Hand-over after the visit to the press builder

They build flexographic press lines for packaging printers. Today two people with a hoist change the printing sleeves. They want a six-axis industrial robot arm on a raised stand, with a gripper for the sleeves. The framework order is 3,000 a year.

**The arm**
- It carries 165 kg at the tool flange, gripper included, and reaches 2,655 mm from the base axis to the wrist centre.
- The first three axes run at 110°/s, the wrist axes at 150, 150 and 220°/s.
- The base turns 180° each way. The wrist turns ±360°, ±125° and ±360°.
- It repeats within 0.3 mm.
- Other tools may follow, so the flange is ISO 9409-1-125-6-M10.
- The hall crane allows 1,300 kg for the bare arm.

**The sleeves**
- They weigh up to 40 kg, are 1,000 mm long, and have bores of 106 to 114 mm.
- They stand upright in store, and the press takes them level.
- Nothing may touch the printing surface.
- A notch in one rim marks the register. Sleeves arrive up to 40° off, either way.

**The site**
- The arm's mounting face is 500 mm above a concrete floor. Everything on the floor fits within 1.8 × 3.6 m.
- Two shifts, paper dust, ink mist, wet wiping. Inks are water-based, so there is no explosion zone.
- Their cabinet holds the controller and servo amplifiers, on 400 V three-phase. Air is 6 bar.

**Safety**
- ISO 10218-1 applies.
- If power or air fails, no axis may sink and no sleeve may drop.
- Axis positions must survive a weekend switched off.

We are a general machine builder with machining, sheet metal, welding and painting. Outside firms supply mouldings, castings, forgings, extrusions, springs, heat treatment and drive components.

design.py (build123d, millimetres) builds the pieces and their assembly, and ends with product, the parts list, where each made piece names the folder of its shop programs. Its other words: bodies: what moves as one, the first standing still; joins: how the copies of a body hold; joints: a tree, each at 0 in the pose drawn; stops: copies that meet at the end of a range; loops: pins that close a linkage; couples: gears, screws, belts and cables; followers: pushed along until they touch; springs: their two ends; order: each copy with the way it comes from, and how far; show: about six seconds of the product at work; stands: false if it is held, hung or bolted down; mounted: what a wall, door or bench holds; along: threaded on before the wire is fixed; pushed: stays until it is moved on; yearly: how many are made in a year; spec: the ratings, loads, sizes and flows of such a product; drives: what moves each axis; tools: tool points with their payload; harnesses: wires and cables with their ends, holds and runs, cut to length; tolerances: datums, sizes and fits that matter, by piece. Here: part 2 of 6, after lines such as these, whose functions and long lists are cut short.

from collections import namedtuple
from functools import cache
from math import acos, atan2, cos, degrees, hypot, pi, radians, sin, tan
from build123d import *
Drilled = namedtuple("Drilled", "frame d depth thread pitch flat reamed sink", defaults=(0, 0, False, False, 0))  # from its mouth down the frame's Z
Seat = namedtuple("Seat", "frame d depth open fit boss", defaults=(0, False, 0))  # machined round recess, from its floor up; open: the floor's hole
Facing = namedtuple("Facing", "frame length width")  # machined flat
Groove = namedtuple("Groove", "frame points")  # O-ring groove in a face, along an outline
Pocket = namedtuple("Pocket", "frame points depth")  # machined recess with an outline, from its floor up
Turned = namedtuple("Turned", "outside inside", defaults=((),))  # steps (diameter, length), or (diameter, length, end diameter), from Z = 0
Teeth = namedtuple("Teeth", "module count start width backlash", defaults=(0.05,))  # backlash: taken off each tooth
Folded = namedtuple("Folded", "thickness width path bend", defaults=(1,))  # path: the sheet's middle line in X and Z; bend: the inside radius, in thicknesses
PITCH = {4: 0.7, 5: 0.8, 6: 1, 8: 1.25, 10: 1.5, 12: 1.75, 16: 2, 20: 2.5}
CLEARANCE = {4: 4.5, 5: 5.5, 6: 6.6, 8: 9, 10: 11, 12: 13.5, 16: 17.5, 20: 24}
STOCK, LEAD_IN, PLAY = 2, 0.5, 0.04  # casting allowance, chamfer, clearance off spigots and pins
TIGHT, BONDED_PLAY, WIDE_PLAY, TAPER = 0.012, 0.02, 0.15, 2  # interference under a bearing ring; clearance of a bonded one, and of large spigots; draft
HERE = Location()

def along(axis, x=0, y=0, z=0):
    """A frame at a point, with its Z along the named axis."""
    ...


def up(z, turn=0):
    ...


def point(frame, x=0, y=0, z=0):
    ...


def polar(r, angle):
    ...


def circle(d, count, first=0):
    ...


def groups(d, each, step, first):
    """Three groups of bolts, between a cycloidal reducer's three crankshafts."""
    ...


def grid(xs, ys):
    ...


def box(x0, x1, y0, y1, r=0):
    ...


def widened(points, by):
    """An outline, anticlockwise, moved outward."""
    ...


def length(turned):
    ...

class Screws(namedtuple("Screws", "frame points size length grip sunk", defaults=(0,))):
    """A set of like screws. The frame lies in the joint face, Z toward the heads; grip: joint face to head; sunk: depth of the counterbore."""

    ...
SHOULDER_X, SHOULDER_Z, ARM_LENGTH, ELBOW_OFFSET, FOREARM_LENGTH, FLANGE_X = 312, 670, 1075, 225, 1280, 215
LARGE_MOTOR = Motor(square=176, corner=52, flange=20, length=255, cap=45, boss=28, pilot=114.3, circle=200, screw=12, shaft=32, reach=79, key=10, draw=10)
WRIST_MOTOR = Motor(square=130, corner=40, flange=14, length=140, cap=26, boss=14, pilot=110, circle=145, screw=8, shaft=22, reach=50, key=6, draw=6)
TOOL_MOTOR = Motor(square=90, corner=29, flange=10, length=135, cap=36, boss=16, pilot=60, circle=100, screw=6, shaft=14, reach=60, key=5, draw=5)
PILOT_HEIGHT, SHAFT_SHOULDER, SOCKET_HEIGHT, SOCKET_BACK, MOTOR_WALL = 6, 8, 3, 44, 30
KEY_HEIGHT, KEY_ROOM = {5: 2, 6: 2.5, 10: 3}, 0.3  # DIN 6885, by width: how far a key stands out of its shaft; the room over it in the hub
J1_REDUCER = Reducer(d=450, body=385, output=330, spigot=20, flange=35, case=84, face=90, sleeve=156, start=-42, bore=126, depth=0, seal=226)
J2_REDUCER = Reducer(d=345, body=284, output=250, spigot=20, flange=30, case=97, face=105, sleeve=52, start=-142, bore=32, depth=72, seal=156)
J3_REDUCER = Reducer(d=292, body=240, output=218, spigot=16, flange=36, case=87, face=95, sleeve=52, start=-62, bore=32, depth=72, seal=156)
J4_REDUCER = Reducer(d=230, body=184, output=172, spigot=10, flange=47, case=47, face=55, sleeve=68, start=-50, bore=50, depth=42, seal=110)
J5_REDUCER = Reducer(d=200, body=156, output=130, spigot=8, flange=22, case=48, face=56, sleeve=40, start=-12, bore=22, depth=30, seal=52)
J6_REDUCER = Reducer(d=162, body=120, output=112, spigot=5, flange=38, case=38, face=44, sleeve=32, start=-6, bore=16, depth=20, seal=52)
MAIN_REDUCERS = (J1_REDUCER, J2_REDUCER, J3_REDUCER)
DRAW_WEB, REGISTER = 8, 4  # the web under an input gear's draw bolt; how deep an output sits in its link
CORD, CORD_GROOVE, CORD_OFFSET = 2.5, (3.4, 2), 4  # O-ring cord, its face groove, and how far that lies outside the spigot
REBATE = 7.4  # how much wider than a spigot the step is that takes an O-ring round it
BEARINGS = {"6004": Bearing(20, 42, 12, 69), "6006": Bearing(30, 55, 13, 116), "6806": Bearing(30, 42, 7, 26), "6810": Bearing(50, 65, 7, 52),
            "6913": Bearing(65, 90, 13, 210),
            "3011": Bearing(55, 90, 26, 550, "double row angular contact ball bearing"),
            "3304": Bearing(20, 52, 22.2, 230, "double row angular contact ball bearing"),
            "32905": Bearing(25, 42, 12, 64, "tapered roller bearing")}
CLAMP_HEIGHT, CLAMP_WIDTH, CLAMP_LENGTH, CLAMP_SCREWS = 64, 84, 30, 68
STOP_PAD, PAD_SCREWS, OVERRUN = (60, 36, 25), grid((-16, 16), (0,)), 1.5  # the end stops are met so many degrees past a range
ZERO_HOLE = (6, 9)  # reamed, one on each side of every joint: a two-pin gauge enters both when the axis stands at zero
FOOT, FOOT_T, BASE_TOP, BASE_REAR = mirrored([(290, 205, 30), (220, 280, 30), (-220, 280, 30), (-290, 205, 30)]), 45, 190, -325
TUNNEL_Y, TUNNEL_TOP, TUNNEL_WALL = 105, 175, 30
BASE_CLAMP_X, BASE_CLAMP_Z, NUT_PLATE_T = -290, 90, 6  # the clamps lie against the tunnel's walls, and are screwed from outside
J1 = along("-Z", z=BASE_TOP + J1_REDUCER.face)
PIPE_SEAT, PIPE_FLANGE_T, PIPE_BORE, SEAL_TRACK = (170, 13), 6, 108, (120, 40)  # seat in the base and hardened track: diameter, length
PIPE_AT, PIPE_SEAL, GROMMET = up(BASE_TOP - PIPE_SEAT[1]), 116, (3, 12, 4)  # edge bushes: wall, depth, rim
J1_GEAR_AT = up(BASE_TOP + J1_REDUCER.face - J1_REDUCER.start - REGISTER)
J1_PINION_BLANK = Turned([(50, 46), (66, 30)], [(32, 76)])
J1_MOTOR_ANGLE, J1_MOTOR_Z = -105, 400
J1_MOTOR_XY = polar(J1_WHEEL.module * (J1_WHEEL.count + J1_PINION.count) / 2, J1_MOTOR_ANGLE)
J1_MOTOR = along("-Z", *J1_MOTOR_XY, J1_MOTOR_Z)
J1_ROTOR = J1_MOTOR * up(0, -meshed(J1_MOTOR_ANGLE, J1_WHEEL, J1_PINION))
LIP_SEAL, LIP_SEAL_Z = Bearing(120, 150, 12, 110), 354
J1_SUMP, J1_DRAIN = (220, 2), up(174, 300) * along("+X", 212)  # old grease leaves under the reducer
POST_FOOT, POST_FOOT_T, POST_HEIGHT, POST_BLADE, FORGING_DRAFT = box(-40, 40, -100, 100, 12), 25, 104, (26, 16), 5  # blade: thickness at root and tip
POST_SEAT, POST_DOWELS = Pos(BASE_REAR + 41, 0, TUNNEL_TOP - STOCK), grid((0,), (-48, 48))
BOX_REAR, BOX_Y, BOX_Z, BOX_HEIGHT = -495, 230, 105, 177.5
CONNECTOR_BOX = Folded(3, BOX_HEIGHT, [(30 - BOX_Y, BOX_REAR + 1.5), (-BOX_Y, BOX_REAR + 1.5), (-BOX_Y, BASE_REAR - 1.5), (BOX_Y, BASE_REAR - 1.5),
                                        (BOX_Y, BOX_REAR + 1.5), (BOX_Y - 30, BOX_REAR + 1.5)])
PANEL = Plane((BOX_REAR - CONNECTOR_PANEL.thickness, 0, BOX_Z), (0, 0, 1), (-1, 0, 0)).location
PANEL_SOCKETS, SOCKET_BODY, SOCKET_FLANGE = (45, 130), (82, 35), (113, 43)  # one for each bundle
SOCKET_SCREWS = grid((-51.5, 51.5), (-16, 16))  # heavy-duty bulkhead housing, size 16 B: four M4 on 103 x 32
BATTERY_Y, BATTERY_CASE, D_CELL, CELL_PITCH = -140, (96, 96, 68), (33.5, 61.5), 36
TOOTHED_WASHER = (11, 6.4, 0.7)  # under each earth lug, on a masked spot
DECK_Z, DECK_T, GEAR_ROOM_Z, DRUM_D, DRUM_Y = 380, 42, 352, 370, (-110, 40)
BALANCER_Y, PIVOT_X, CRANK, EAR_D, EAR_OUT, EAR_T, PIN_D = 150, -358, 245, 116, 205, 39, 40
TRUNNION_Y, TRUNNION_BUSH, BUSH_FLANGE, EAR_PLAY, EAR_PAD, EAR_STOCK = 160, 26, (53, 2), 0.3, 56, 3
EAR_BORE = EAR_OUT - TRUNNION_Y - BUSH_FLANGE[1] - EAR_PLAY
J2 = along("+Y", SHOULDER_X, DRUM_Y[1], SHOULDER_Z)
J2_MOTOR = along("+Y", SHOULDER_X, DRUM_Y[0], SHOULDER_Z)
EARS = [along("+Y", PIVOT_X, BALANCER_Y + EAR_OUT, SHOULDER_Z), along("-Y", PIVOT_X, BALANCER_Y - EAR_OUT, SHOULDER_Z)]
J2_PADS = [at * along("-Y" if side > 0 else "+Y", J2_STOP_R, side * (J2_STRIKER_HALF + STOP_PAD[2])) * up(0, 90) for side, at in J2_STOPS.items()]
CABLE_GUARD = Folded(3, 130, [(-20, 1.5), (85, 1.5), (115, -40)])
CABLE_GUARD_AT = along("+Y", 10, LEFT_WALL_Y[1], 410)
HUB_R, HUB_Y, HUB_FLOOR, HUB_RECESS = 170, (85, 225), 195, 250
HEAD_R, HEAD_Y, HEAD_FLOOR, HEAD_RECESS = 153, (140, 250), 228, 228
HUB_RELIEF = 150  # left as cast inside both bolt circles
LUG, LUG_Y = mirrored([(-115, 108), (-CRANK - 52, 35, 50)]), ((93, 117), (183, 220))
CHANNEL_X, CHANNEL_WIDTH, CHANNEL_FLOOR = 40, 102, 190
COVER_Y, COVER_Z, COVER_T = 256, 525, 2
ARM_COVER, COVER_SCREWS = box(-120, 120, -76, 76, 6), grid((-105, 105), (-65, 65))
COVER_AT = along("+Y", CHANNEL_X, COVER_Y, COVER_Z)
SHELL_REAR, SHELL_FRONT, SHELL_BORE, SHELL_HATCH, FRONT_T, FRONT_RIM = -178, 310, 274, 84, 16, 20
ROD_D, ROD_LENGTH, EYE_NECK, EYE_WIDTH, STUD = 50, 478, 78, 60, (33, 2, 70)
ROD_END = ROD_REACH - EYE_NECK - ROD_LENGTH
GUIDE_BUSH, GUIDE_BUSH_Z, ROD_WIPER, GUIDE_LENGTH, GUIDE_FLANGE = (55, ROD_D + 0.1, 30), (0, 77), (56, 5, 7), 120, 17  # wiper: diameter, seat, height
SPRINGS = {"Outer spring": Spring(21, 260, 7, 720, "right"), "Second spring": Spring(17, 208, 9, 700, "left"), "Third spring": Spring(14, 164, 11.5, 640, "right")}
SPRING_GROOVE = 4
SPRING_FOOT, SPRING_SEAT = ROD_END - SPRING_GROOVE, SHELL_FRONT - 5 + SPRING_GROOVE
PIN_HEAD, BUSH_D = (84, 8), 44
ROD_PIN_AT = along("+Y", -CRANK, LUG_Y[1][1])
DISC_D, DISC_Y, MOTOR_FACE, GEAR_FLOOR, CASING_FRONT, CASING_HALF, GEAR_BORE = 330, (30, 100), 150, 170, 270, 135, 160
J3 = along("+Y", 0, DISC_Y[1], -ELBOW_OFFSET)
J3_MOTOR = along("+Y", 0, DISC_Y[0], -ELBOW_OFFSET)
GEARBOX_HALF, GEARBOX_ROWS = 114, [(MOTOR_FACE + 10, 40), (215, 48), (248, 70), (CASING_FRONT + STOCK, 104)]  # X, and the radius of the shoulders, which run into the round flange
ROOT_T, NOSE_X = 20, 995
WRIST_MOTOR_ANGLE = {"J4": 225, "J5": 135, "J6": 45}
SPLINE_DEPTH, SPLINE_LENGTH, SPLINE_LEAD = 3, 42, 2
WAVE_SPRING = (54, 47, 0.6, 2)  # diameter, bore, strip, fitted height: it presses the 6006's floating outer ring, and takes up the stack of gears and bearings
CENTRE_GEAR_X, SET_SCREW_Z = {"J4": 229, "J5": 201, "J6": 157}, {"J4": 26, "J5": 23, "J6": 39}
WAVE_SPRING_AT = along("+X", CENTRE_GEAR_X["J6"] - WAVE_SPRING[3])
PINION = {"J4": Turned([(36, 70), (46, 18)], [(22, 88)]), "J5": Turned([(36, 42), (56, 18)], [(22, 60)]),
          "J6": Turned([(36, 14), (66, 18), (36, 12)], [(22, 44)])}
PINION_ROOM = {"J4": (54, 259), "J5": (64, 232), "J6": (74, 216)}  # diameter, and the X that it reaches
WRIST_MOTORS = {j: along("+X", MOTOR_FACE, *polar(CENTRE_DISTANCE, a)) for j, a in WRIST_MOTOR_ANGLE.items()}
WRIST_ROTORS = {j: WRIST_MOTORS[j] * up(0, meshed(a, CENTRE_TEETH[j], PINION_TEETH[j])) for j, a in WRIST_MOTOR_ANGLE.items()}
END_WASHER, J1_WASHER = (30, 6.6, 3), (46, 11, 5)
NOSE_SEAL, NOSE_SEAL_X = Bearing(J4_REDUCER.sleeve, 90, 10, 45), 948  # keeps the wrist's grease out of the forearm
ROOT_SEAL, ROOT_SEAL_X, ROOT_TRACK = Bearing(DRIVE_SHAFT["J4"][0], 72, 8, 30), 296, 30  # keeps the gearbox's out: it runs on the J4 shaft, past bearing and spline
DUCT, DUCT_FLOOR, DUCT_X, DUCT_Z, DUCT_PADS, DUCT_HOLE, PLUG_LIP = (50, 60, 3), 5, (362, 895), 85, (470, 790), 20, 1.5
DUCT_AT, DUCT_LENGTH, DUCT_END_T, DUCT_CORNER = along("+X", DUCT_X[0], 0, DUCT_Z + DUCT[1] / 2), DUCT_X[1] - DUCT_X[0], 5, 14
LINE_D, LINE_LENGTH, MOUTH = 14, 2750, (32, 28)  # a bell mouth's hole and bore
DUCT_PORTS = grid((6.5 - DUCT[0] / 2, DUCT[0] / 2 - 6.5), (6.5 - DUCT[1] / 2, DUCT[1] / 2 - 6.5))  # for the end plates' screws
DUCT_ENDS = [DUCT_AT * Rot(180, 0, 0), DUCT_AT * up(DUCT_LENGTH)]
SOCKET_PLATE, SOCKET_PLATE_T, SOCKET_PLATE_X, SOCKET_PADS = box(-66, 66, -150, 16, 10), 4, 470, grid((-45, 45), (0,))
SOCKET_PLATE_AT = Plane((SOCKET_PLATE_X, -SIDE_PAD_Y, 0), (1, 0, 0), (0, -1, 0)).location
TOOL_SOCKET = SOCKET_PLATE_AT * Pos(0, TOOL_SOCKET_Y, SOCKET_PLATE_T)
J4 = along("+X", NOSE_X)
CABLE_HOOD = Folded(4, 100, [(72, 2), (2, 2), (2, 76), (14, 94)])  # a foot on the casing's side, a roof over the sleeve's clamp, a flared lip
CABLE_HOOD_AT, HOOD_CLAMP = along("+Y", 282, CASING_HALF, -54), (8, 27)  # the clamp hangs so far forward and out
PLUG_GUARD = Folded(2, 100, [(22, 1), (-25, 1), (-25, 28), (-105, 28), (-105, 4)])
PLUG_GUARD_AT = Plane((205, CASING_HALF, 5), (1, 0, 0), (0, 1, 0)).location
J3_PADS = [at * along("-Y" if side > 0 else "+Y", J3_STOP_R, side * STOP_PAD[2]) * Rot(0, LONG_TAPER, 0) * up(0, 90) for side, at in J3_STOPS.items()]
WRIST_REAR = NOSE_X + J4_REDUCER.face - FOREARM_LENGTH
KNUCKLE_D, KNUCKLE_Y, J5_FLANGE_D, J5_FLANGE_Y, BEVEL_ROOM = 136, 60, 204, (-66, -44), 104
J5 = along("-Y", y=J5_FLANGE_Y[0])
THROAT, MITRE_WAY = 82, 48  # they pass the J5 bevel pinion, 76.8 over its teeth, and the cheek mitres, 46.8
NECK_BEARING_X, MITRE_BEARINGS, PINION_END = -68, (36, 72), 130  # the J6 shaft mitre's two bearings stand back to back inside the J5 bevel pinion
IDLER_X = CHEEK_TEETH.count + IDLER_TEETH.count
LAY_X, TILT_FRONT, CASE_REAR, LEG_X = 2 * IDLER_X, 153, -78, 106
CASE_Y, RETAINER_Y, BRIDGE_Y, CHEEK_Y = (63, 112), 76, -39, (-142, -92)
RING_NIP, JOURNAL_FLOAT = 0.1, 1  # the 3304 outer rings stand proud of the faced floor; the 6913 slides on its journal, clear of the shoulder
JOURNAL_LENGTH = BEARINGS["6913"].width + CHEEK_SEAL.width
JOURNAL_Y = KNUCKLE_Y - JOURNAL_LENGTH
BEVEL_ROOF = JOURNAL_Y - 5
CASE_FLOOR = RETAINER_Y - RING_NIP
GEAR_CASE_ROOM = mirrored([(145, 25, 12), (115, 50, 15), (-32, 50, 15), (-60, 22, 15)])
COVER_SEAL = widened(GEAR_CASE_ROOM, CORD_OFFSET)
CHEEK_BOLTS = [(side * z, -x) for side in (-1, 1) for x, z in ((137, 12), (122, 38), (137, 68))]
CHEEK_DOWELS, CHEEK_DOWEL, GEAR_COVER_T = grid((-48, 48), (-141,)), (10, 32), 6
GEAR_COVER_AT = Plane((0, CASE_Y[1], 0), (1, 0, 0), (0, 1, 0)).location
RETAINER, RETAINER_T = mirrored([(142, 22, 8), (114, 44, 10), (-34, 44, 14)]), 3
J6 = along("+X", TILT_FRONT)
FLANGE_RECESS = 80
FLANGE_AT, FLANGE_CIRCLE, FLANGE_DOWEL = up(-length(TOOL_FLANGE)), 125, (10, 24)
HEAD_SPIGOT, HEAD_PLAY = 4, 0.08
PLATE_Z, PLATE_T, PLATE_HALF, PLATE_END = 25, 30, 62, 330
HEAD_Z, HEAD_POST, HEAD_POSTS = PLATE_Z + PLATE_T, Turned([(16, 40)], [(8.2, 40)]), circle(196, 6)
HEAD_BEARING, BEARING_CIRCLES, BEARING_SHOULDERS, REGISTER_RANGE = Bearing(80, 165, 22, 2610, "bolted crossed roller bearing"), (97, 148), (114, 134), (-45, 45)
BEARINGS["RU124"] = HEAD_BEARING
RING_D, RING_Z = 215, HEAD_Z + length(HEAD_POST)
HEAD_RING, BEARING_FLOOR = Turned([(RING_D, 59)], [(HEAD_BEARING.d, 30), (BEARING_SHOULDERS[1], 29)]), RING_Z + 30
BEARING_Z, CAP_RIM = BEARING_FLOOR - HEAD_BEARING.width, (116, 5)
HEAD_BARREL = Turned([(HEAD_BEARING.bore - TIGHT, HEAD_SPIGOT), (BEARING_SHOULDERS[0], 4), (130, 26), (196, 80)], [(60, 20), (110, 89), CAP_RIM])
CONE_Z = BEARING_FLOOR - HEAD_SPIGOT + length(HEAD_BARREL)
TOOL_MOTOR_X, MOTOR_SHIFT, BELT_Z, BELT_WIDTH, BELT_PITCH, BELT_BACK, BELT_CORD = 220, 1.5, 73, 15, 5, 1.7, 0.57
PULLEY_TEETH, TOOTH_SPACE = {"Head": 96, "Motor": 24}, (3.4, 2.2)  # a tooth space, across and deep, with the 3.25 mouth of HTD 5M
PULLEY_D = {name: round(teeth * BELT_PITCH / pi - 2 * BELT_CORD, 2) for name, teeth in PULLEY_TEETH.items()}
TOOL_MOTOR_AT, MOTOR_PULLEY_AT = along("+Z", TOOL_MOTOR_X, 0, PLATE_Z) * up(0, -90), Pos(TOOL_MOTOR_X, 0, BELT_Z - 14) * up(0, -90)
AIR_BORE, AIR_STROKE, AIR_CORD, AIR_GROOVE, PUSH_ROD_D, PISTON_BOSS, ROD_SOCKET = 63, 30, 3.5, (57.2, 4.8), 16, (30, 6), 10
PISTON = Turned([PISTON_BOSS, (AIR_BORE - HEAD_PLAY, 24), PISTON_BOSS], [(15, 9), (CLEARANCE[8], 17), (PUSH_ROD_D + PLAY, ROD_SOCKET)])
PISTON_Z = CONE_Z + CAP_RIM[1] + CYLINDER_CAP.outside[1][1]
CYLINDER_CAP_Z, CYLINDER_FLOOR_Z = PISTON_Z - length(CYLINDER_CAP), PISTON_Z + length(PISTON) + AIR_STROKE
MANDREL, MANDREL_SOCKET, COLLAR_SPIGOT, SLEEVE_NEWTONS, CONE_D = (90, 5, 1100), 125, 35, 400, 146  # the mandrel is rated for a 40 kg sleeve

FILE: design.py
MANDREL_CONE = Turned([(190, 15), (CONE_D, 55), (CONE_D, 150, 106), (106, 30)], [CAP_RIM, (AIR_BORE, 114), (55, 6), (MANDREL[0] + 0.2, MANDREL_SOCKET)])
MANDREL_Z = CONE_Z + length(MANDREL_CONE) - MANDREL_SOCKET
# A sleeve's rim lands on this ring's taper, which centres it: a bore of 114 stops 75 below the cone, and one of 106 stops 91 below
CENTRING_RING, CENTRING_RING_Z = Turned([(102, 55), (116, 16), (116, 32, 100)], [(MANDREL[0] + 0.2, 103)]), CONE_Z + length(MANDREL_CONE)
COLLAR_Z = MANDREL_Z + MANDREL[2]
AIR_PORTS = [up(z, angle) * along("+X", r) for z, angle, r in ((PISTON_Z + 3, -122, CONE_D / 2 + 0.5), (CYLINDER_FLOOR_Z - 3, -106, CONE_D / 2 - 2))]  # for taper threads
ELBOW = (24, 14)  # how far an air fitting's leg reaches, and how high it lies
CHECK_VALVE = (16, 40, 31)  # diameter, height, and how high its pilot leg lies
SUNK_SCREW, SUNK_HEAD = (6, 16), 13.44
MANDREL_SCREWS = [up(z, a) * along("+X", d / 2 - 0.5) for z, d in ((MANDREL_Z + MANDREL_SOCKET - 15, 106), (COLLAR_Z - 18, MANDREL[0])) for a in (60, 180, 300)]
# A spider on the rod's end has a pin in a slanted slot of each lug. They open from 100 to 116 across, and press with some 3,500 N together
COLLAR_D, COLLAR_BORE, LUG_T, LUG_LENGTH, LUG_PLAY, LUG_SLANT, LUG_ANGLES = 102, 68, 15, 50, 0.3, 15, (20, 140, 260)
COLLAR, COLLAR_AT = Turned([(79.7, COLLAR_SPIGOT), (MANDREL[0] + 2, 5, COLLAR_D), (COLLAR_D, 75)], [(26, 55), (COLLAR_BORE, 60)]), up(COLLAR_Z - COLLAR_SPIGOT)
TIP, TIP_Z = Turned([(104, 7), (104, 8, 96)], [(20, 15)]), COLLAR_Z - COLLAR_SPIGOT + length(COLLAR)
GRIP_LUG, LUG_PAD_T, LUG_TRAVEL = box(11, 47, 0, LUG_LENGTH, 1), 3, AIR_STROKE * tan(radians(LUG_SLANT))  # along the radius, and up from the tip
LUG_PIN, LUG_PIN_SQUEEZE, LUG_PIN_R, LUG_PIN_Y = (6, 32), 0.08, 26, (LUG_LENGTH + AIR_STROKE) / 2  # coiled pins, which can't drift out and score the collar's bore
CAM_SLOT, CAM_SLOT_AT = (hypot(AIR_STROKE, LUG_TRAVEL) + 1, LUG_PIN[0] + 0.2), Pos(LUG_PIN_R - LUG_TRAVEL / 2, LUG_LENGTH / 2) * up(0, 90 - LUG_SLANT)  # between centres, width
LUG_AT = [up(TIP_Z - 0.1, angle) * Plane((0, -LUG_T / 2, 0), (1, 0, 0), (0, 1, 0)).location for angle in LUG_ANGLES]
SPIDER, SPIDER_NOTCH = Turned([(COLLAR_BORE - 0.1, 16)], [(8.2, 16)]), box(7.5, 45, -(LUG_T + LUG_PLAY) / 2, (LUG_T + LUG_PLAY) / 2, 4.2)
COLLAR_SLOT = box(20, 65, -(LUG_T + LUG_PLAY) / 2, (LUG_T + LUG_PLAY) / 2)
SPIDER_Z, PUSH_ROD_Z = point(LUG_AT[0], 0, LUG_PIN_Y)[2] - length(SPIDER) / 2, PISTON_Z + length(PISTON) - ROD_SOCKET
# The valve box hangs on the plate's end; a pair of hoses goes from its floor to the cone, inside the sensor's coiled lead.
VALVE_BOX_X, VALVE_BOX_Z, VALVE_BOX_HALF, GLAND_X = PLATE_END + 90, (-160, 62), 53, PLATE_END + 28
VALVE_BOX = Folded(2, 2 * VALVE_BOX_HALF, [(VALVE_BOX_X - 1, VALVE_BOX_Z[0] + 24), (VALVE_BOX_X - 1, VALVE_BOX_Z[0] + 1), (PLATE_END + 1, VALVE_BOX_Z[0] + 1),
                                           (PLATE_END + 1, VALVE_BOX_Z[1] - 1), (VALVE_BOX_X - 1, VALVE_BOX_Z[1] - 1), (VALVE_BOX_X - 1, VALVE_BOX_Z[1] - 24)])
VALVE_COVER = Folded(2, VALVE_BOX_Z[1] - VALVE_BOX_Z[0], [(side * (VALVE_BOX_HALF + 2.8), z) for side, z in ((-1, -90), (-1, 1), (1, 1), (1, -90))])
VALVE_COVER_AT = along("+X", VALVE_BOX_X, 0, sum(VALVE_BOX_Z) / 2)
VALVE, VALVE_HEIGHT, VALVE_AT = box(-26, 26, -28, 28, 3), 64, along("+X", PLATE_END + VALVE_BOX.thickness, 0, -45)
VALVE_PORTS = {"supply": VALVE_AT * along("-Y", 9, -28, 26), "valve": VALVE_AT * along("-Y", -9, -28, 26), "grip port": VALVE_AT * along("+Y", 7, 28, 26),
               "release port": VALVE_AT * along("+Y", -7, 28, 26), "sensor input": VALVE_AT * along("+Y", 16, 28, 54)}
SENSOR_BRACKET, SENSOR_BRACKET_AT = Folded(3, 116, [(12, 1.5), (-18, 1.5), (-18, 46)]), up(RING_Z + 80, -22) * along("+X", RING_D / 2) * up(0, 180)
SENSOR, SENSOR_T = box(-16, 16, -27, 27, 3), 20
SENSOR_AT = SENSOR_BRACKET_AT * Plane((-16.5, -28, 27), (0, 0, -1), (1, 0, 0)).location * up(0, 12)  # it looks down past the cone at the sleeve's rim
SENSOR_LEAD = SENSOR_AT * along("-X", -16, 0, SENSOR_T / 2)
MAST, MAST_AT = (20, 405), along("-Z", 285, 48, PLATE_Z)
HOSE_PAIR, COIL_R, COIL_TURNS = 9.6, 17, 24.5
CLIPS = {"Mast": (MAST_AT * up(MAST[1]), LINE_D), "Hose": (up(CONE_Z + 58, -38) * along("+X", CONE_D / 2) * up(0, 50), HOSE_PAIR)}  # P-clips: place (X along the lines), bore
CLIP_WALL, CLIP_TAB = 3, 2
GLANDS = {"Supply": (along("-Z", GLAND_X, 0, VALVE_BOX_Z[0]), 20, 11.5), "Hose": (along("+Z", GLAND_X, 0, VALVE_BOX_Z[1]), 20, HOSE_PAIR),
          "Sensor": (along("+Z", GLAND_X + 28, 16, VALVE_BOX_Z[1]), 12, 4.5)}  # place, thread, bore
GLAND_PITCH, GLAND_THREAD, GLAND_NUTS = 1.5, 8, ("Gland nut-1", "Gland nut-2", "Sensor gland nut-1")

# ---------------------------------------------------------------- cable clamps (Z off the face, Y along the bundle), grease ports, screws
CLAMPS = {
    "base left": along("-Y", BASE_CLAMP_X, TUNNEL_Y, BASE_CLAMP_Z) * up(0, 180),
    "base right": along("+Y", BASE_CLAMP_X, -TUNNEL_Y, BASE_CLAMP_Z),
    "deck left": along("+Z", -10, 140, DECK_Z),
    "deck right": along("+Z", 100, -125, DECK_Z) * up(0, 200),
    "deck front": along("+Z", 115, 275, DECK_Z) * up(0, -90),
    "arm low": along("+Y", CHANNEL_X, CHANNEL_FLOOR, COVER_Z - 85) * up(0, -90),
    "arm high": along("+Y", CHANNEL_X, CHANNEL_FLOOR, COVER_Z + 85) * up(0, -90),
    "hood": CABLE_HOOD_AT * along("-X", 0, *HOOD_CLAMP),
    "casing": along("+X", CASING_FRONT, -50, -162) * up(0, 90),
    "gearbox": along("-Y", 205, -CASING_HALF, 0),
}
# Grease goes in at a nipple, through the gears and their reducer, and out at a plug; from the nose it passes J4 and J5, from the gear cover J6.
NIPPLES = {"J1": (along("+Z", -140, 70, DECK_Z), 30), "J2": (along("-Y", SHOULDER_X, DRUM_Y[0], SHOULDER_Z - 112), 32),
           "J3": (along("-Y", 0, DISC_Y[0], -ELBOW_OFFSET - 102), 32), "gearbox": (along("+Z", 203, 10, GEARBOX_HALF), 40),
           "wrist": (GEAR_COVER_AT * Pos(-16, -24, GEAR_COVER_T), GEAR_COVER_T), "nose": (along("+Y", NOSE_X - 18, 115), 33)}  # mouth, and the wall behind it
OUTLETS = {"J1": (J1_DRAIN, 112), "J2": (along("-Y", SHOULDER_X, DRUM_Y[0], SHOULDER_Z + 112), 32),
           "J3": (along("-Y", -102, DISC_Y[0], -ELBOW_OFFSET), 32), "gearbox": (along("-Y", 242, 1 - GEARBOX_HALF, -56), 24),
           "wrist": (along("-Y", y=CHEEK_Y[0]), 26), "nose": (along("-Z", NOSE_X - 18, 0, -115), 33)}
J1_VENT, COVER_VENT = along("+Z", 110, 110, DECK_Z), GEAR_COVER_AT * Pos(LAY_X, -24, GEAR_COVER_T)

# In each hub: a plug on the axis, through which a key frees the draw bolt when the motor is changed; a drain; a vent.
HUB_PLUGS = [along("+Y", side * 32, floor - 1, z + side * 32) for side in (0, -1, 1) for floor, z in ((HUB_FLOOR, 0), (HEAD_FLOOR, ARM_LENGTH))]


def clamp_screws(*names):
    first = CLAMPS[names[0]]
    points = [point(first.inverse() * CLAMPS[n], side * CLAMP_SCREWS / 2)[:2] for n in names for side in (-1, 1)]
    return Screws(first, points, 6, 65, CLAMP_HEIGHT - 9, 9)


def motor_screws(frame, motor, screw_length, corners=(45, 135, 225, 315)):
    return Screws(frame * Rot(180, 0, 0), [polar(motor.circle / 2, -a) for a in corners], motor.screw, screw_length, motor.flange)


def draw_bolt(frame, shaft_end, head, size, screw_length):
    return Screws(frame * up(shaft_end), [(0, 0)], size, screw_length, head - shaft_end)


def input_bolt(frame, reducer, size, screw_length):
    return draw_bolt(frame, reducer.start + reducer.depth - 1, reducer.start + reducer.depth + DRAW_WEB, size, screw_length)


def pinion_bolt(joint, screw_length):
    return draw_bolt(WRIST_ROTORS[joint], WRIST_MOTOR.reach, SHAFT_SHOULDER + length(PINION[joint]) + END_WASHER[2], 6, screw_length)


J2_OUT, J3_OUT = along("+Y", y=DRUM_Y[1]), along("+Y", 0, DISC_Y[1], ARM_LENGTH)
J4_OUT, J6_OUT = along("+X", NOSE_X - FOREARM_LENGTH), up(TILT_FRONT - FLANGE_X)
PIN_SCREWS, PAD_NAMES = circle(64, 3), ("J2 rear", "J2 front", "J3 lower", "J3 upper")
# All screws, studs and shaft nuts but the earth screws and those of the battery case go in with thread locker. It also seals the pipe screws and the J2 and J3
# motor bolts, whose holes are open to the grease; product lists them as plain screws
SCREWS = {
    "Base bolt": Screws(HERE, grid((-255, 255), (-175, 175)) + grid((-185, 185), (-245, 245)), 20, 70, FOOT_T - 2, 2),
    **{f"{side.title()} clamp screw": Screws(CLAMPS[f"base {side}"] * along("-Z", z=CLAMP_HEIGHT), grid((-CLAMP_SCREWS / 2, CLAMP_SCREWS / 2), (0,)), 6, 100,
                                             CLAMP_HEIGHT + TUNNEL_WALL) for side in ("left", "right")},
    "Stop post bolt": Screws(POST_SEAT, grid((-20, 20), (-80, 80)), 12, 50, POST_FOOT_T - 1, 1),
    "Box screw": Screws(along("-X", BASE_REAR, 0, BOX_Z), grid((-120, 120), (-50, 40)), 6, 16, CONNECTOR_BOX.thickness),
    "Panel screw": Screws(PANEL * up(-2), grid((-65, 0, 65), (17 - BOX_Y, BOX_Y - 17)), 5, 8, 2),
    "Socket screw": Screws(PANEL, [(x, y + side) for y in PANEL_SOCKETS for x, side in SOCKET_SCREWS], 4, 10, 5),
    "Battery case screw": Screws(PANEL, grid((-55, 55), (BATTERY_Y - 30, BATTERY_Y + 30)), 4, 10, 4),
    "Battery lid screw": Screws(PANEL * up(BATTERY_CASE[2]), grid((-40, 40), (BATTERY_Y,)), 4, 12, 4),
    "Earth screw": Screws(along("-X", BASE_REAR, 0, BOX_Z), [(120, -5), (25, -55)], 6, 16, CONNECTOR_BOX.thickness + TOOTHED_WASHER[2]),
    "Pipe screw": Screws(PIPE_AT, circle(148, 4, 45), 6, 20, PIPE_FLANGE_T),
    "J1 carrier bolt": Screws(along("-Z", z=BASE_TOP), groups(262, 3, 24, 0), 16, 70, 40, STOCK),
    "J1 gear screw": Screws(J1_GEAR_AT * up(REGISTER), circle(141, 8), 6, 25, 15, 7),
    "J1 case bolt": Screws(J1, circle(418, 24, 7.5), 12, 55, J1_REDUCER.flange),
    "J1 motor bolt": motor_screws(J1_MOTOR, LARGE_MOTOR, 40),
    "J1 draw bolt": draw_bolt(J1_ROTOR, LARGE_MOTOR.reach, SHAFT_SHOULDER + length(J1_PINION_BLANK) + J1_WASHER[2], 10, 30),
    "Deck clamp screw": clamp_screws("deck left", "deck right", "deck front"),
    "Cable guard screw": Screws(CABLE_GUARD_AT, grid((0,), (-40, 40)), 8, 16, CABLE_GUARD.thickness),
    **{f"{name} pad screw": Screws(at, PAD_SCREWS, 8, 20, 6, STOP_PAD[2] - 6) for name, at in zip(PAD_NAMES, J2_PADS + J3_PADS)},
    "J2 case bolt": Screws(J2, circle(318, 16, 11.25), 12, 50, J2_REDUCER.flange),
    "J2 motor bolt": motor_screws(J2_MOTOR, LARGE_MOTOR, 35),
    "J2 draw bolt": input_bolt(J2, J2_REDUCER, 10, 30),
    "J2 output bolt": Screws(J2_OUT * up(J2_REDUCER.face), groups(208, 7, 13, 0), 12, 70, HUB_FLOOR - DRUM_Y[1] - J2_REDUCER.face),
    "Left trunnion screw": Screws(EARS[0], PIN_SCREWS, 8, 20, PIN_HEAD[1]),
    "Right trunnion screw": Screws(EARS[1], PIN_SCREWS, 8, 20, PIN_HEAD[1]),
    "Rod pin screw": Screws(ROD_PIN_AT, PIN_SCREWS, 8, 20, PIN_HEAD[1]),
    "Front plate bolt": Screws(up(SHELL_FRONT), circle(304, 8, 22.5), 12, 40, FRONT_RIM),
    "Guide screw": Screws(up(SHELL_FRONT + FRONT_T), grid((-38, 38), (-22, 22)), 6, 20, GUIDE_FLANGE - 7, 7),
    "Rear cap screw": Screws(along("-Z", z=SHELL_REAR), circle(114, 4, 45), 6, 16, 7, 7),
    "Spring plate bolt": Screws(along("-Z", z=ROD_END), [(0, 0)], 20, 60, 18),
    "Arm clamp screw": clamp_screws("arm low", "arm high"),
    "Arm cover screw": Screws(COVER_AT, COVER_SCREWS, 6, 12, COVER_T),
    "J3 case bolt": Screws(J3, circle(270, 16, 11.25), 10, 45, J3_REDUCER.flange - 11, 11),
    "J3 motor bolt": motor_screws(J3_MOTOR, LARGE_MOTOR, 35),
    "J3 draw bolt": input_bolt(J3, J3_REDUCER, 10, 30),
    "J3 output bolt": Screws(J3_OUT * up(J3_REDUCER.face), groups(190, 7, 13.5, 65), 12, 55, HEAD_FLOOR - DISC_Y[1] - J3_REDUCER.face),
    **{f"{j} motor bolt": motor_screws(WRIST_MOTORS[j], WRIST_MOTOR, 25, (a - 90, a, a + 90)) for j, a in WRIST_MOTOR_ANGLE.items()},  # the outer corners
    "J4 draw bolt": pinion_bolt("J4", 65),
    "J5 draw bolt": pinion_bolt("J5", 35),
    "J6 draw bolt": pinion_bolt("J6", 20),
    "Forearm bolt": Screws(along("+X", CASING_FRONT), circle(200, 8, 22.5), 12, 40, ROOT_T),
    "Hood screw": Screws(CABLE_HOOD_AT, grid((24, 58), (-33,)), 8, 16, CABLE_HOOD.thickness),
    "Hood clamp screw": clamp_screws("hood"),
    "Casing clamp screw": clamp_screws("casing"),
    "Gearbox clamp screw": clamp_screws("gearbox"),
    "Plug guard screw": Screws(PLUG_GUARD_AT, grid((5,), (-32, 32)), 6, 12, PLUG_GUARD.thickness),
    "Duct screw": Screws(up(DUCT_Z), grid(DUCT_PADS, (0,)), *SUNK_SCREW, DUCT_FLOOR - 0.5),  # countersunk: the line slides over them
    **{f"Duct {name} screw": Screws(at, DUCT_PORTS, 4, 16, DUCT_END_T) for name, at in zip(("rear", "front"), DUCT_ENDS)},
    "Socket plate screw": Screws(SOCKET_PLATE_AT, SOCKET_PADS, 8, 16, SOCKET_PLATE_T),
    "Tool socket screw": Screws(TOOL_SOCKET, SOCKET_SCREWS, 4, 10, 5),
    "J4 case bolt": Screws(J4, circle(210, 12, 15), 8, 50, J4_REDUCER.flange - 10, 10),
    "J4 output bolt": Screws(along("+X", WRIST_REAR), circle(150, 12, 15), 10, 55, 40),
    "J5 case bolt": Screws(J5, circle(181, 12, 15), 8, 25, J5_REDUCER.flange - 9, 9),
    "J5 bevel bolt": input_bolt(J5, J5_REDUCER, 6, 20),
    "J5 output bolt": Screws(J5 * up(J5_REDUCER.face), groups(104, 4, 22, 30), 10, 35, 18, 2),
    "Cheek bolt": Screws(along("-Y", y=CHEEK_Y[1]), CHEEK_BOLTS, 12, 55, 37, 13),
    "Retainer screw": Screws(along("+Y", y=CASE_FLOOR), grid((-34, 34), (20, LAY_X - 20)), 5, 10, RETAINER_T + RING_NIP),
    "Cheek gear screw": Screws(along("+Y", y=RETAINER_Y + 25), grid((0,), (0, LAY_X)), 6, 16, 1 + END_WASHER[2]),
    "Idler screw": Screws(along("+Y", IDLER_X, RETAINER_Y + 24), [(0, 0)], 6, 16, END_WASHER[2]),
    "Gear cover screw": Screws(along("+Y", y=CASE_Y[1]), grid((-27, 27), (-69,)) + grid((-60, 60), (-35, 20, 75)) + grid((-54, 54), (127,)), 5, 16, GEAR_COVER_T),
    "J6 case bolt": Screws(J6, circle(143, 8, 22.5), 8, 40, J6_REDUCER.flange - 9, 9),
    "J6 bevel bolt": input_bolt(J6, J6_REDUCER, 6, 20),
    "Flange bolt": Screws(J6_OUT * up(J6_REDUCER.face), circle(98, 12, 15), 8, 25, 9, 9),
    "Gripper bolt": Screws(HERE, circle(FLANGE_CIRCLE, 6, 30), 10, 55, HEAD_Z - 13, 13),
    "Head bolt": Screws(up(HEAD_Z), HEAD_POSTS, 8, 80, 62, 37),
    "Head bearing screw": Screws(along("-Z", z=BEARING_FLOOR), circle(BEARING_CIRCLES[1], 10), 5, 35, HEAD_BEARING.width),
    "Barrel bolt": Screws(up(BEARING_Z), circle(BEARING_CIRCLES[0], 10), 5, 50, HEAD_BEARING.width + HEAD_BARREL.inside[0][1] - HEAD_SPIGOT),
    "Cone bolt": Screws(up(CONE_Z), circle(164, 6, 30), 8, 30, 15),
    "Tool motor bolt": motor_screws(TOOL_MOTOR_AT, TOOL_MOTOR, 50),
    "Piston screw": Screws(along("-Z", z=PUSH_ROD_Z), [(0, 0)], 8, 35, PISTON.inside[1][1]),
    "Spider screw": Screws(up(SPIDER_Z), [(0, 0)], 8, 35, length(SPIDER)),
    "Tip screw": Screws(up(TIP_Z), circle(82, 3, LUG_ANGLES[0] + 60), 5, 20, length(TIP) - 6, 6),
    "Valve box screw": Screws(along("+X", PLATE_END, 0, PLATE_Z + PLATE_T / 2), grid((-36, 36), (0,)), 6, 16, VALVE_BOX.thickness),
    "Valve screw": Screws(VALVE_AT * Rot(180, 0, 0), grid((-18, 18), (0,)), 4, 10, VALVE_BOX.thickness),
    "Valve cover screw": Screws(VALVE_COVER_AT, grid((-18, 18), (13 - VALVE_COVER.width / 2, VALVE_COVER.width / 2 - 13)), 5, 8, VALVE_COVER.thickness),
    "Sensor bracket screw": Screws(SENSOR_BRACKET_AT, grid((0,), (30, 48)), 5, 12, SENSOR_BRACKET.thickness),
    "Sensor screw": Screws(SENSOR_AT, grid((0,), (-18, 18)), 4, 25, SENSOR_T),
    **{f"{name} clip screw": Screws(at, [(0, 0)], 6, 16, CLIP_TAB) for name, (at, _) in CLIPS.items()},
    "Mast bolt": Screws(MAST_AT * Rot(180, 0, 0), [(0, 0)], 10, 40, PLATE_T - 11, 11),
}


# ---------------------------------------------------------------- sketches and features
def rounded(points):
    """An outline, anticlockwise: for each corner (x, y, radius) its one point, or the start, middle and end of its arc."""
    if sum(a[0] * b[1] - a[1] * b[0] for a, b in zip(points, points[1:] + points[:1])) < 0:
        points = points[::-1]
    corners = []
    for before, corner, after in zip(points[-1:] + points[:-1], points, points[1:] + points[:1]):
        at, r = Vector(*corner[:2]), corner[2] if len(corner) > 2 else 0
        back, on = (Vector(*before[:2]) - at).normalized(), (Vector(*after[:2]) - at).normalized()
        half = acos(max(-1, min(1, back.dot(on)))) / 2
        corners.append([at + back * (r / tan(half)), at + (back + on).normalized() * (r / sin(half) - r), at + on * (r / tan(half))] if r else [at])
    return corners


def outline(points, frame=HERE):
    """The sketch of an outline with rounded corners."""
    corners = rounded(list(points))
    with BuildSketch() as sketch:
        with BuildLine():
            for corner, following in zip(corners, corners[1:] + corners[:1]):
                if len(corner) == 3:
                    ThreePointArc(*corner)
                if (following[0] - corner[-1]).length > 1e-6:
                    Line(corner[-1], following[0])
        make_face()
    face = sketch.face()
    return frame * (face if face.normal_at().Z > 0 else -face)


def spun(points, frame=HERE):
    """A half section (radius, height, corner radius) revolved about the frame's Z."""
    with BuildPart() as body:
        revolve(outline(points, Plane.XZ.location), Axis.Z)
    return frame * body.part


def disc(d, z0, z1, frame=HERE, edge=0):
    return spun([(0, z0), (d / 2, z0, edge), (d / 2, z1, edge), (0, z1)], frame)


def slab(points, z0, z1, frame=HERE, edge=0):
    """An outline extruded along the frame's Z, with its rims rounded."""
    with BuildPart() as body:
        extrude(outline(points, up(z0)), z1 - z0)
        if edge:
            levels = body.edges().group_by(Axis.Z)
            fillet(levels[0] + levels[-1], edge)
    return frame * body.part


def side_slab(points, y0, y1, edge=0):
    """An outline in X and Z, extruded along Y."""
    return slab(points, -y1, -y0, Plane.XZ.location, edge)


def drafted(points, heights, frame=HERE, edge=0, taper=TAPER):
    """An outline in a pattern's parting, extruded with draft to each of the heights."""
    with BuildPart() as body:
        for height in heights:
            extrude(outline(points), height, taper=taper)
        if edge:
            fillet([e for e in body.edges() if any(abs(e.center().Z - height) < 0.01 for height in heights)], edge)
    return frame * body.part


def side_drafted(points, parting, ys, edge=0):
    """An outline in X and Z, extruded with draft along Y from the parting to each of the faces."""
    return drafted(points, [parting - y for y in ys], Plane.XZ.offset(-parting).location, edge)

def contour(steps, side):
    """The (radius, height) points of turned steps, with a lead-in on each free edge; side is 1 outside and -1 inside."""
    points, z = [], 0
    for k, step in enumerate(steps):
        r0, r1, z1 = step[0] / 2, step[-1 if len(step) > 2 else 0] / 2, z + step[1]
        free0 = k == 0 or side * (r0 - points[-1][0]) > LEAD_IN
        free1 = k == len(steps) - 1 or side * (r1 - steps[k + 1][0] / 2) > LEAD_IN
        points += [(r0 - side * LEAD_IN, z), (r0, z + LEAD_IN)] if free0 and r0 == r1 > 0 else [(r0, z)]
        points += [(r1, z1 - LEAD_IN), (r1 - side * LEAD_IN, z1)] if free1 and r0 == r1 > 0 else [(r1, z1)]
        z = z1
    return [p for k, p in enumerate(points) if k == 0 or p != points[k - 1]]


def section(turned):
    """The half section of a turned piece, to be revolved about Z."""
    inside = contour(turned.inside or [(0, length(turned))], -1)
    return outline(contour(turned.outside, 1) + inside[::-1], Plane.XZ.location)


def drill(holes):
    """Cuts holes. A thread stands at its major diameter, with the tap drill's hole and point below it."""
    cutters = []
    for hole in holes:
        r = (hole.d - hole.pitch) / 2
        thread = [(hole.d / 2, 1), (hole.d / 2, -hole.thread), (r, -hole.thread)] if hole.thread else [(r, 1)]
        thread = [(hole.sink / 2 + 1, 1), (r, r - hole.sink / 2)] if hole.sink else thread
        cutters.append(hole.frame * hole_shape((*thread, (r, -hole.depth), (0, -hole.depth - (0 if hole.flat else 0.6 * r)), (0, 1))))
    add(cutters, mode=Mode.SUBTRACT)


@cache
def hole_shape(points):
    return spun(points)


def seat_room(seat, stock=0):
    """What a machined seat or flat takes away; with stock, what the casting already has free there."""
    if isinstance(seat, Facing):
        return slab(box(-seat.length / 2, seat.length / 2, -seat.width / 2, seat.width / 2, 10), stock, STOCK + 1, seat.frame)
    if isinstance(seat, Pocket):
        return slab(seat.points, 0, seat.depth + STOCK + 1, seat.frame)
    if isinstance(seat, Groove):
        outside, inside = (slab(widened(seat.points, side * CORD_GROOVE[0] / 2), -CORD_GROOVE[1], 1, seat.frame) for side in (1, -1))
        return outside - inside
    r, inner = seat.d / 2 - stock, seat.boss / 2 + stock if seat.boss else 0
    floor, top = (-stock if seat.open == seat.d else stock), seat.depth + STOCK + 1
    wall, boss = [(r, top)], [(inner, top)]
    if seat.fit and not stock and seat.boss:
        boss = [(inner - LEAD_IN, top), (inner - LEAD_IN, seat.depth), (inner, seat.depth - LEAD_IN)]
    elif seat.fit and not stock:
        wall = [(r, seat.depth - LEAD_IN), (r + LEAD_IN, seat.depth), (r + LEAD_IN, top)]
    return spun([(inner, floor), (r, floor), *wall, *boss], seat.frame)


def machine(seats):
    for seat in seats:
        add(seat_room(seat), mode=Mode.SUBTRACT)


def hollow(rooms):
    for room in rooms:
        add(room, mode=Mode.SUBTRACT)


def half_gap(teeth, r, backlash=0):
    """Half the angle between two 20 degree involute teeth, at a radius."""
    pitch = teeth.module * teeth.count / 2
    roll = acos(min(1, pitch * cos(radians(20)) / r))
    return degrees(pi / 2 / teeth.count + backlash / 2 / pitch + tan(roll) - roll - tan(radians(20)) + radians(20))


def flanked(teeth, inner, outer, half_angle, first):
    """A ring of like spaces between involute flanks."""
    start = max(teeth.module * teeth.count / 2 * cos(radians(20)), inner)
    start = inner if start < inner + 0.1 else start
    with BuildSketch() as space:
        with BuildLine():
            for side in (1, -1):
                ThreePointArc(*[polar(r, side * half_angle(r)) for r in (start, (start + outer) / 2, outer)])
                if inner < start:
                    Line(polar(inner, side * half_angle(start)), polar(start, side * half_angle(start)))
            for r in (inner, outer):
                Line(polar(r, half_angle(r)), polar(r, -half_angle(r)))
        make_face()
    with BuildSketch(Plane.XY.offset(teeth.start)) as spaces:
        with PolarLocations(0, teeth.count, first):
            add(space.sketch)
    return spaces.sketch


def tooth_gaps(teeth):
    """The gaps between outer teeth, with a tooth on +X."""
    m, pitch = teeth.module, teeth.module * teeth.count / 2
    return flanked(teeth, pitch - 1.25 * m, pitch + 1.2 * m, lambda r: half_gap(teeth, r, teeth.backlash), 180 / teeth.count)


def cut_teeth(teeth):
    extrude(tooth_gaps(teeth), teeth.width, dir=(0, 0, 1), mode=Mode.SUBTRACT)


def spline(d, z0, z1):
    return Teeth(1, d - 2, z0, z1 - z0)


def half_space(d, r):
    """Half the angle of a space in a splined hub, at a radius."""
    return 180 / (d - 2) - half_gap(spline(d, 0, 0), r)


def cut_splined_hole(d, z0, z1):
    add(disc(d - SPLINE_DEPTH, z0, z1), mode=Mode.SUBTRACT)
    spaces = flanked(spline(d, z0, z1), (d - SPLINE_DEPTH) / 2 - 0.3, d / 2 + 0.25, lambda r: half_space(d, r), 0)
    extrude(spaces, z1 - z0, dir=(0, 0, 1), mode=Mode.SUBTRACT)


def funnel(d, z, way_in):
    """The mouth that leads a shaft into a splined hole."""
    return spun([(0, z), (d / 2 + 1, z), (d / 2 - 2, z + 4 * way_in), (0, z + 4 * way_in)])


def cut_keyway(bore, width, z0, z1):
    extrude(outline(box(0, bore / 2 + KEY_HEIGHT[width] + KEY_ROOM, -width / 2, width / 2), up(z0)), z1 - z0, mode=Mode.SUBTRACT)


def add_key(shaft, width, z0, z1):
    extrude(outline(box(0, shaft / 2 + KEY_HEIGHT[width], (PLAY - width) / 2, (width - PLAY) / 2), up(z0)), z1 - z0)


def sheet_edge(folded):
    """The edge of a folded sheet, to be extruded across its width."""
    t, path = folded.thickness, [Vector(*p) for p in folded.path]
    ways = [(b - a).normalized() for a, b in zip(path, path[1:])]
    sides = {1: [], -1: []}
    for at, before, after in zip(path, ways[:1] + ways, ways + ways[-1:]):
        out, turn = Vector(0, 0, 1).cross(before + after) * (t / 2 / (1 + before.dot(after))), before.cross(after).Z
        for side, points in sides.items():
            points.append((at.X + side * out.X, at.Y + side * out.Y, 0 if abs(turn) < 1e-6 else t * (folded.bend + (turn * side < 0))))
    return outline(sides[1] + sides[-1][::-1], Plane.XZ.offset(-folded.width / 2).location)


def tapped(*names, piece=HERE, through=0):
    return [hole for name in names for hole in SCREWS[name].tapped(piece, through)]


def drilled_on(holes, depth):
    """Tapped holes whose drill goes on through the wall."""
    return [hole._replace(depth=depth) for hole in holes]


def clear(*names, piece=HERE):
    return [hole for name in names for hole in SCREWS[name].clear(piece)]


def plain(points, d, thickness, frame=HERE):
    return [Drilled(frame * Pos(x, y, thickness), d, thickness + 1) for x, y in points]


def countersunk(head, depth):
    return Drilled(head * up(0.5), CLEARANCE[SUNK_SCREW[0]], depth, sink=SUNK_HEAD + 1)


def plug_hole(at, wall, thread=20):
    return Drilled(at, 12, wall + 2, thread, PITCH[12])


def air_port(at):
    return [Drilled(at, 10, 12, 9, 1), Drilled(at, 4, 44)]


def tooth_spaces(pulley, z, width):
    across, deep = TOOTH_SPACE
    return [Drilled(along("-Z", x, y, z), across, width) for x, y in circle(PULLEY_D[pulley] + across - 2 * deep, PULLEY_TEETH[pulley])]


def zero_holes(*frames):
    return [Drilled(at, *ZERO_HOLE, reamed=True) for at in frames]


def grease_ports(*baths):
    nipples = [Drilled(NIPPLES[b][0], 10, NIPPLES[b][1] + 2, 10, 1) for b in baths]
    return nipples + [plug_hole(*OUTLETS[b]) for b in baths]


# ---------------------------------------------------------------- machined seats of the castings
def motor_seats(frame, motor, face_d, opening):
    face = frame * Rot(180, 0, 0)
    return [Seat(face, face_d, 0, motor.pilot - 6), Seat(face * up(-PILOT_HEIGHT - 1), motor.pilot, PILOT_HEIGHT + 1, opening, True)]


def register(d):
    """The bore for a bought spigot; a large one leaves room for the mill's scatter."""
    return round(d + (WIDE_PLAY - PLAY) * (d > 150), 2)


def direct_motor_seats(frame, face_d):
    """Where the motor's shaft sits in the reducer itself, its pilot bore goes through the wall, and is cut from the reducer's side in one clamping with the reducer's."""
    pilot = LARGE_MOTOR.pilot
    return [motor_seats(frame, LARGE_MOTOR, face_d, 0)[0], Seat(frame * up(-STOCK - 1), pilot, MOTOR_WALL + STOCK + 1, pilot, True)]


def case_seats(frame, reducer, face_d, opening):
    """The bores of the three main reducers are at size, H7: the motors are placed from them."""
    bore = reducer.body if reducer in MAIN_REDUCERS else register(reducer.body)
    return [Seat(frame, face_d, 0, reducer.body - 6), Seat(frame * up(-reducer.spigot - 1), bore, reducer.spigot + 1, opening, True)]


def spring_grooves(floor):
    return [Seat(floor, spring.d + 2, SPRING_GROOVE, boss=spring.d - 2 * spring.wire - 2) for spring in SPRINGS.values()]


def output_seat(frame, reducer, opening):
    return Seat(frame * up(reducer.face) * Rot(180, 0, 0), register(reducer.output), REGISTER, opening, True)


SEATS = {
    "Base": [Facing(along("-Z"), 600, 580), Seat(up(BASE_TOP + REGISTER), 432, 0, 324), Seat(up(BASE_TOP), register(J1_REDUCER.output), REGISTER, 164, True),
             Seat(up(BASE_TOP - J1_SUMP[1]), *J1_SUMP, 164), Seat(PIPE_AT, PIPE_SEAT[0], PIPE_SEAT[1] - J1_SUMP[1], 106, True), Facing(POST_SEAT * Pos(-4, 0), 94, 290)],
    "Stop post": [Facing(along("-Z"), 90, 210)],
    "Cable pipe": [Groove(along("-Z"), [(x, y, r) for r in [PIPE_SEAL / 2 + CORD_OFFSET] for x, y, _ in box(-r, r, -r, r)])],
    "Turret": [*case_seats(J1, J1_REDUCER, 484, 370), Seat(along("-Z", z=LIP_SEAL_Z + LIP_SEAL.width), LIP_SEAL.d, LIP_SEAL_Z + LIP_SEAL.width - GEAR_ROOM_Z, 124, True),
               Facing(along("+Z", *J1_MOTOR_XY, J1_MOTOR_Z), 178, 178), motor_seats(J1_MOTOR, LARGE_MOTOR, 0, 78)[1],
               *case_seats(J2, J2_REDUCER, DRUM_D + 6, 258),
               *direct_motor_seats(J2_MOTOR, 270),
               *[Seat(ear, EAR_D + 6, 0, PIN_D - 6) for ear in EARS], *[Seat(ear * up(-depth), PIN_D, depth, PIN_D, True) for ear in EARS for depth in [EAR_BORE + EAR_STOCK + 1]],
               *[Seat(ear * up(-EAR_BORE) * Rot(180, 0, 0), EAR_PAD + 4, 1, PIN_D) for ear in EARS]],
    "Lower arm": [output_seat(J2_OUT, J2_REDUCER, HUB_RELIEF - 4), output_seat(J3_OUT, J3_REDUCER, HUB_RELIEF - 4),
                  Seat(along("+Y", y=HUB_FLOOR), HUB_RECESS - 6, 0, HUB_RELIEF - 4), Seat(along("+Y", 0, HEAD_FLOOR, ARM_LENGTH), HEAD_RECESS - 6, 0, HUB_RELIEF - 4),
                  Seat(ROD_PIN_AT, 92, 0, PIN_D - 6), Seat(along("+Y", -CRANK, LUG_Y[0][0] - 1), PIN_D, LUG_Y[1][1] - LUG_Y[0][0] + 1, PIN_D, True)],
    "Balancer shell": [Seat(up(SHELL_FRONT), 336, 0, 266), Seat(up(SHELL_FRONT - 7), SHELL_BORE + 2, 7, 266, True),
                       Seat(along("-Z", z=SHELL_REAR), 156, 0, SHELL_HATCH - 6), Seat(along("-Z", z=SHELL_REAR + 16), SHELL_HATCH, 16, SHELL_HATCH),
                       *[seat for axis in ("+Y", "-Y") for seat in (Seat(along(axis) * up(TRUNNION_Y), 100, 0, BUSH_D - 6),
                                                                    Seat(along(axis) * up(TRUNNION_Y - 31), BUSH_D, 31, BUSH_D, True))]],
    "Balancer front plate": [Seat(along("-Z", z=-5), 290, 0, 116), Seat(along("-Z"), 340, 5, 0, True, SHELL_BORE + 2 - 0.1),
                             Seat(up(-4), 66, FRONT_T + 4, 66, True), Seat(up(FRONT_T), 126, 0, 60), Seat(up(FRONT_RIM), 334, 0, boss=250),
                             *spring_grooves(along("-Z", z=SPRING_SEAT - SHELL_FRONT))],
    "Spring plate": spring_grooves(up(SCREWS["Spring plate bolt"].grip - SPRING_GROOVE)),
    "Rod eye": [Seat(up(EYE_WIDTH / 2), 84, 0, BUSH_D - 6), Seat(up(-EYE_WIDTH / 2 - 3), BUSH_D, EYE_WIDTH + 3, BUSH_D, True),
                Seat(along("-Z", z=-EYE_WIDTH / 2), 84, 0, BUSH_D - 6), Seat(along("-X", -EYE_NECK), 90, 0)],
    "Elbow casing": [*case_seats(J3, J3_REDUCER, 304, 222), *direct_motor_seats(J3_MOTOR, 256),
                     Facing(along("-X", MOTOR_FACE, 0, 69), 280, 142), Facing(along("-X", MOTOR_FACE, -69), 142, 280),
                     *[motor_seats(WRIST_MOTORS[j], WRIST_MOTOR, 0, PINION_ROOM[j][0] - 2)[1] for j in WRIST_MOTORS],
                     Facing(along("+X", CASING_FRONT, 10, -60), 270, 370), Seat(along("+X", 225), GEAR_BORE, CASING_FRONT - 225, 150, True),
                     Seat(along("+X", CASING_FRONT - CORD_GROOVE[1]), GEAR_BORE + REBATE, CORD_GROOVE[1], 150),
                     Seat(WAVE_SPRING_AT, 55, GEAR_FLOOR - CENTRE_GEAR_X["J6"] + WAVE_SPRING[3], 0, True)],
    "Forearm": [Seat(along("-X", CASING_FRONT - 5), 172, 0, 84), Seat(along("-X", CASING_FRONT), 234, 5, 0, True, GEAR_BORE - WIDE_PLAY),
                Seat(along("-X", CASING_FRONT + 8), 90, 13, 78, True), Seat(along("+X", CASING_FRONT + ROOT_T), 230, 0, boss=178), *case_seats(J4, J4_REDUCER, 238, 166),
                Seat(along("+X", NOSE_SEAL_X), NOSE_SEAL.d, NOSE_SEAL.width + 2, 78, True),
                Seat(along("-X", ROOT_SEAL_X + ROOT_SEAL.width), ROOT_SEAL.d, ROOT_SEAL.width + 2, 62, True)],
    "Wrist body": [Seat(along("-X", WRIST_REAR - REGISTER), 206, 0, 166), output_seat(J4_OUT, J4_REDUCER, 104), Seat(along("+X", WRIST_REAR + 40), 202, 0, boss=132),
                   Seat(along("-X", NECK_BEARING_X), BEARINGS["3011"].d, 67, THROAT - 2, True), *case_seats(J5, J5_REDUCER, J5_FLANGE_D + 6, BEVEL_ROOM - 2),
                   Seat(along("+Y", y=KNUCKLE_Y), KNUCKLE_D + 6, 0, 84), Seat(along("+Y", y=JOURNAL_Y), 90 - TIGHT, JOURNAL_LENGTH, 80, True)],
    "Tilting housing": [Facing(along("+Y", 38, CASE_Y[1]), 160, 250), Groove(GEAR_COVER_AT, COVER_SEAL),
                        Pocket(GEAR_COVER_AT * up(CASE_FLOOR - CASE_Y[1]), GEAR_CASE_ROOM, CASE_Y[1] - CASE_FLOOR),
                        *[Seat(along("+Y", x, RETAINER_Y - BEARINGS["3304"].width), 52, BEARINGS["3304"].width - RING_NIP, 42, True) for x in (0, LAY_X)],
                        *[Seat(along("+Y", x, y), MITRE_WAY, 51 - y, MITRE_WAY) for x, y in ((0, BEVEL_ROOF), (LAY_X, 42))],
                        Facing(along("-Y", 130, CHEEK_Y[1]), 180, 64), Seat(along("-Y", y=JOURNAL_Y), 80, 0, 44),
                        Seat(along("-Y", y=KNUCKLE_Y + JOURNAL_FLOAT), 108, JOURNAL_LENGTH + JOURNAL_FLOAT, 0, True, 65 - TIGHT), Facing(along("+X", TILT_FRONT, 10), 224, 180),
                        case_seats(J6, J6_REDUCER, 0, 52)[1]],
    "Wrist cheek": [Facing(along("-Y", 25, CHEEK_Y[1]) * Rot(180, 0, 0), 220, 274), output_seat(J5, J5_REDUCER, 0)],
    "Gripper plate": [*[Seat(along("-Z", TOOL_MOTOR_X, 0, PLATE_T + 1), d, PLATE_T + 1, d, True) for d in [TOOL_MOTOR.pilot + 2 * MOTOR_SHIFT]],
                      Seat(along("-Z", z=HEAD_SPIGOT + 0.5), FLANGE_RECESS, HEAD_SPIGOT + 0.5, 0, True)],
}

# ---------------------------------------------------------------- drilled and tapped holes of the made pieces
GUIDE_AT, CAP_AT = up(SHELL_FRONT + FRONT_T + GUIDE_FLANGE - GUIDE_LENGTH), along("-Z", z=SHELL_REAR + 4)
IDLER_PIN_AT = along("+Y", IDLER_X, CASE_FLOOR - 12)
PANEL_FITTINGS = ("Socket screw", "Battery case screw")
NUT_PLATE_AT = [CLAMPS[name] * up(CLAMP_HEIGHT) for name in ("base left", "base right")]
DECK_PORTS = [grease_ports("J1")[0], plug_hole(J1_VENT, 30)]
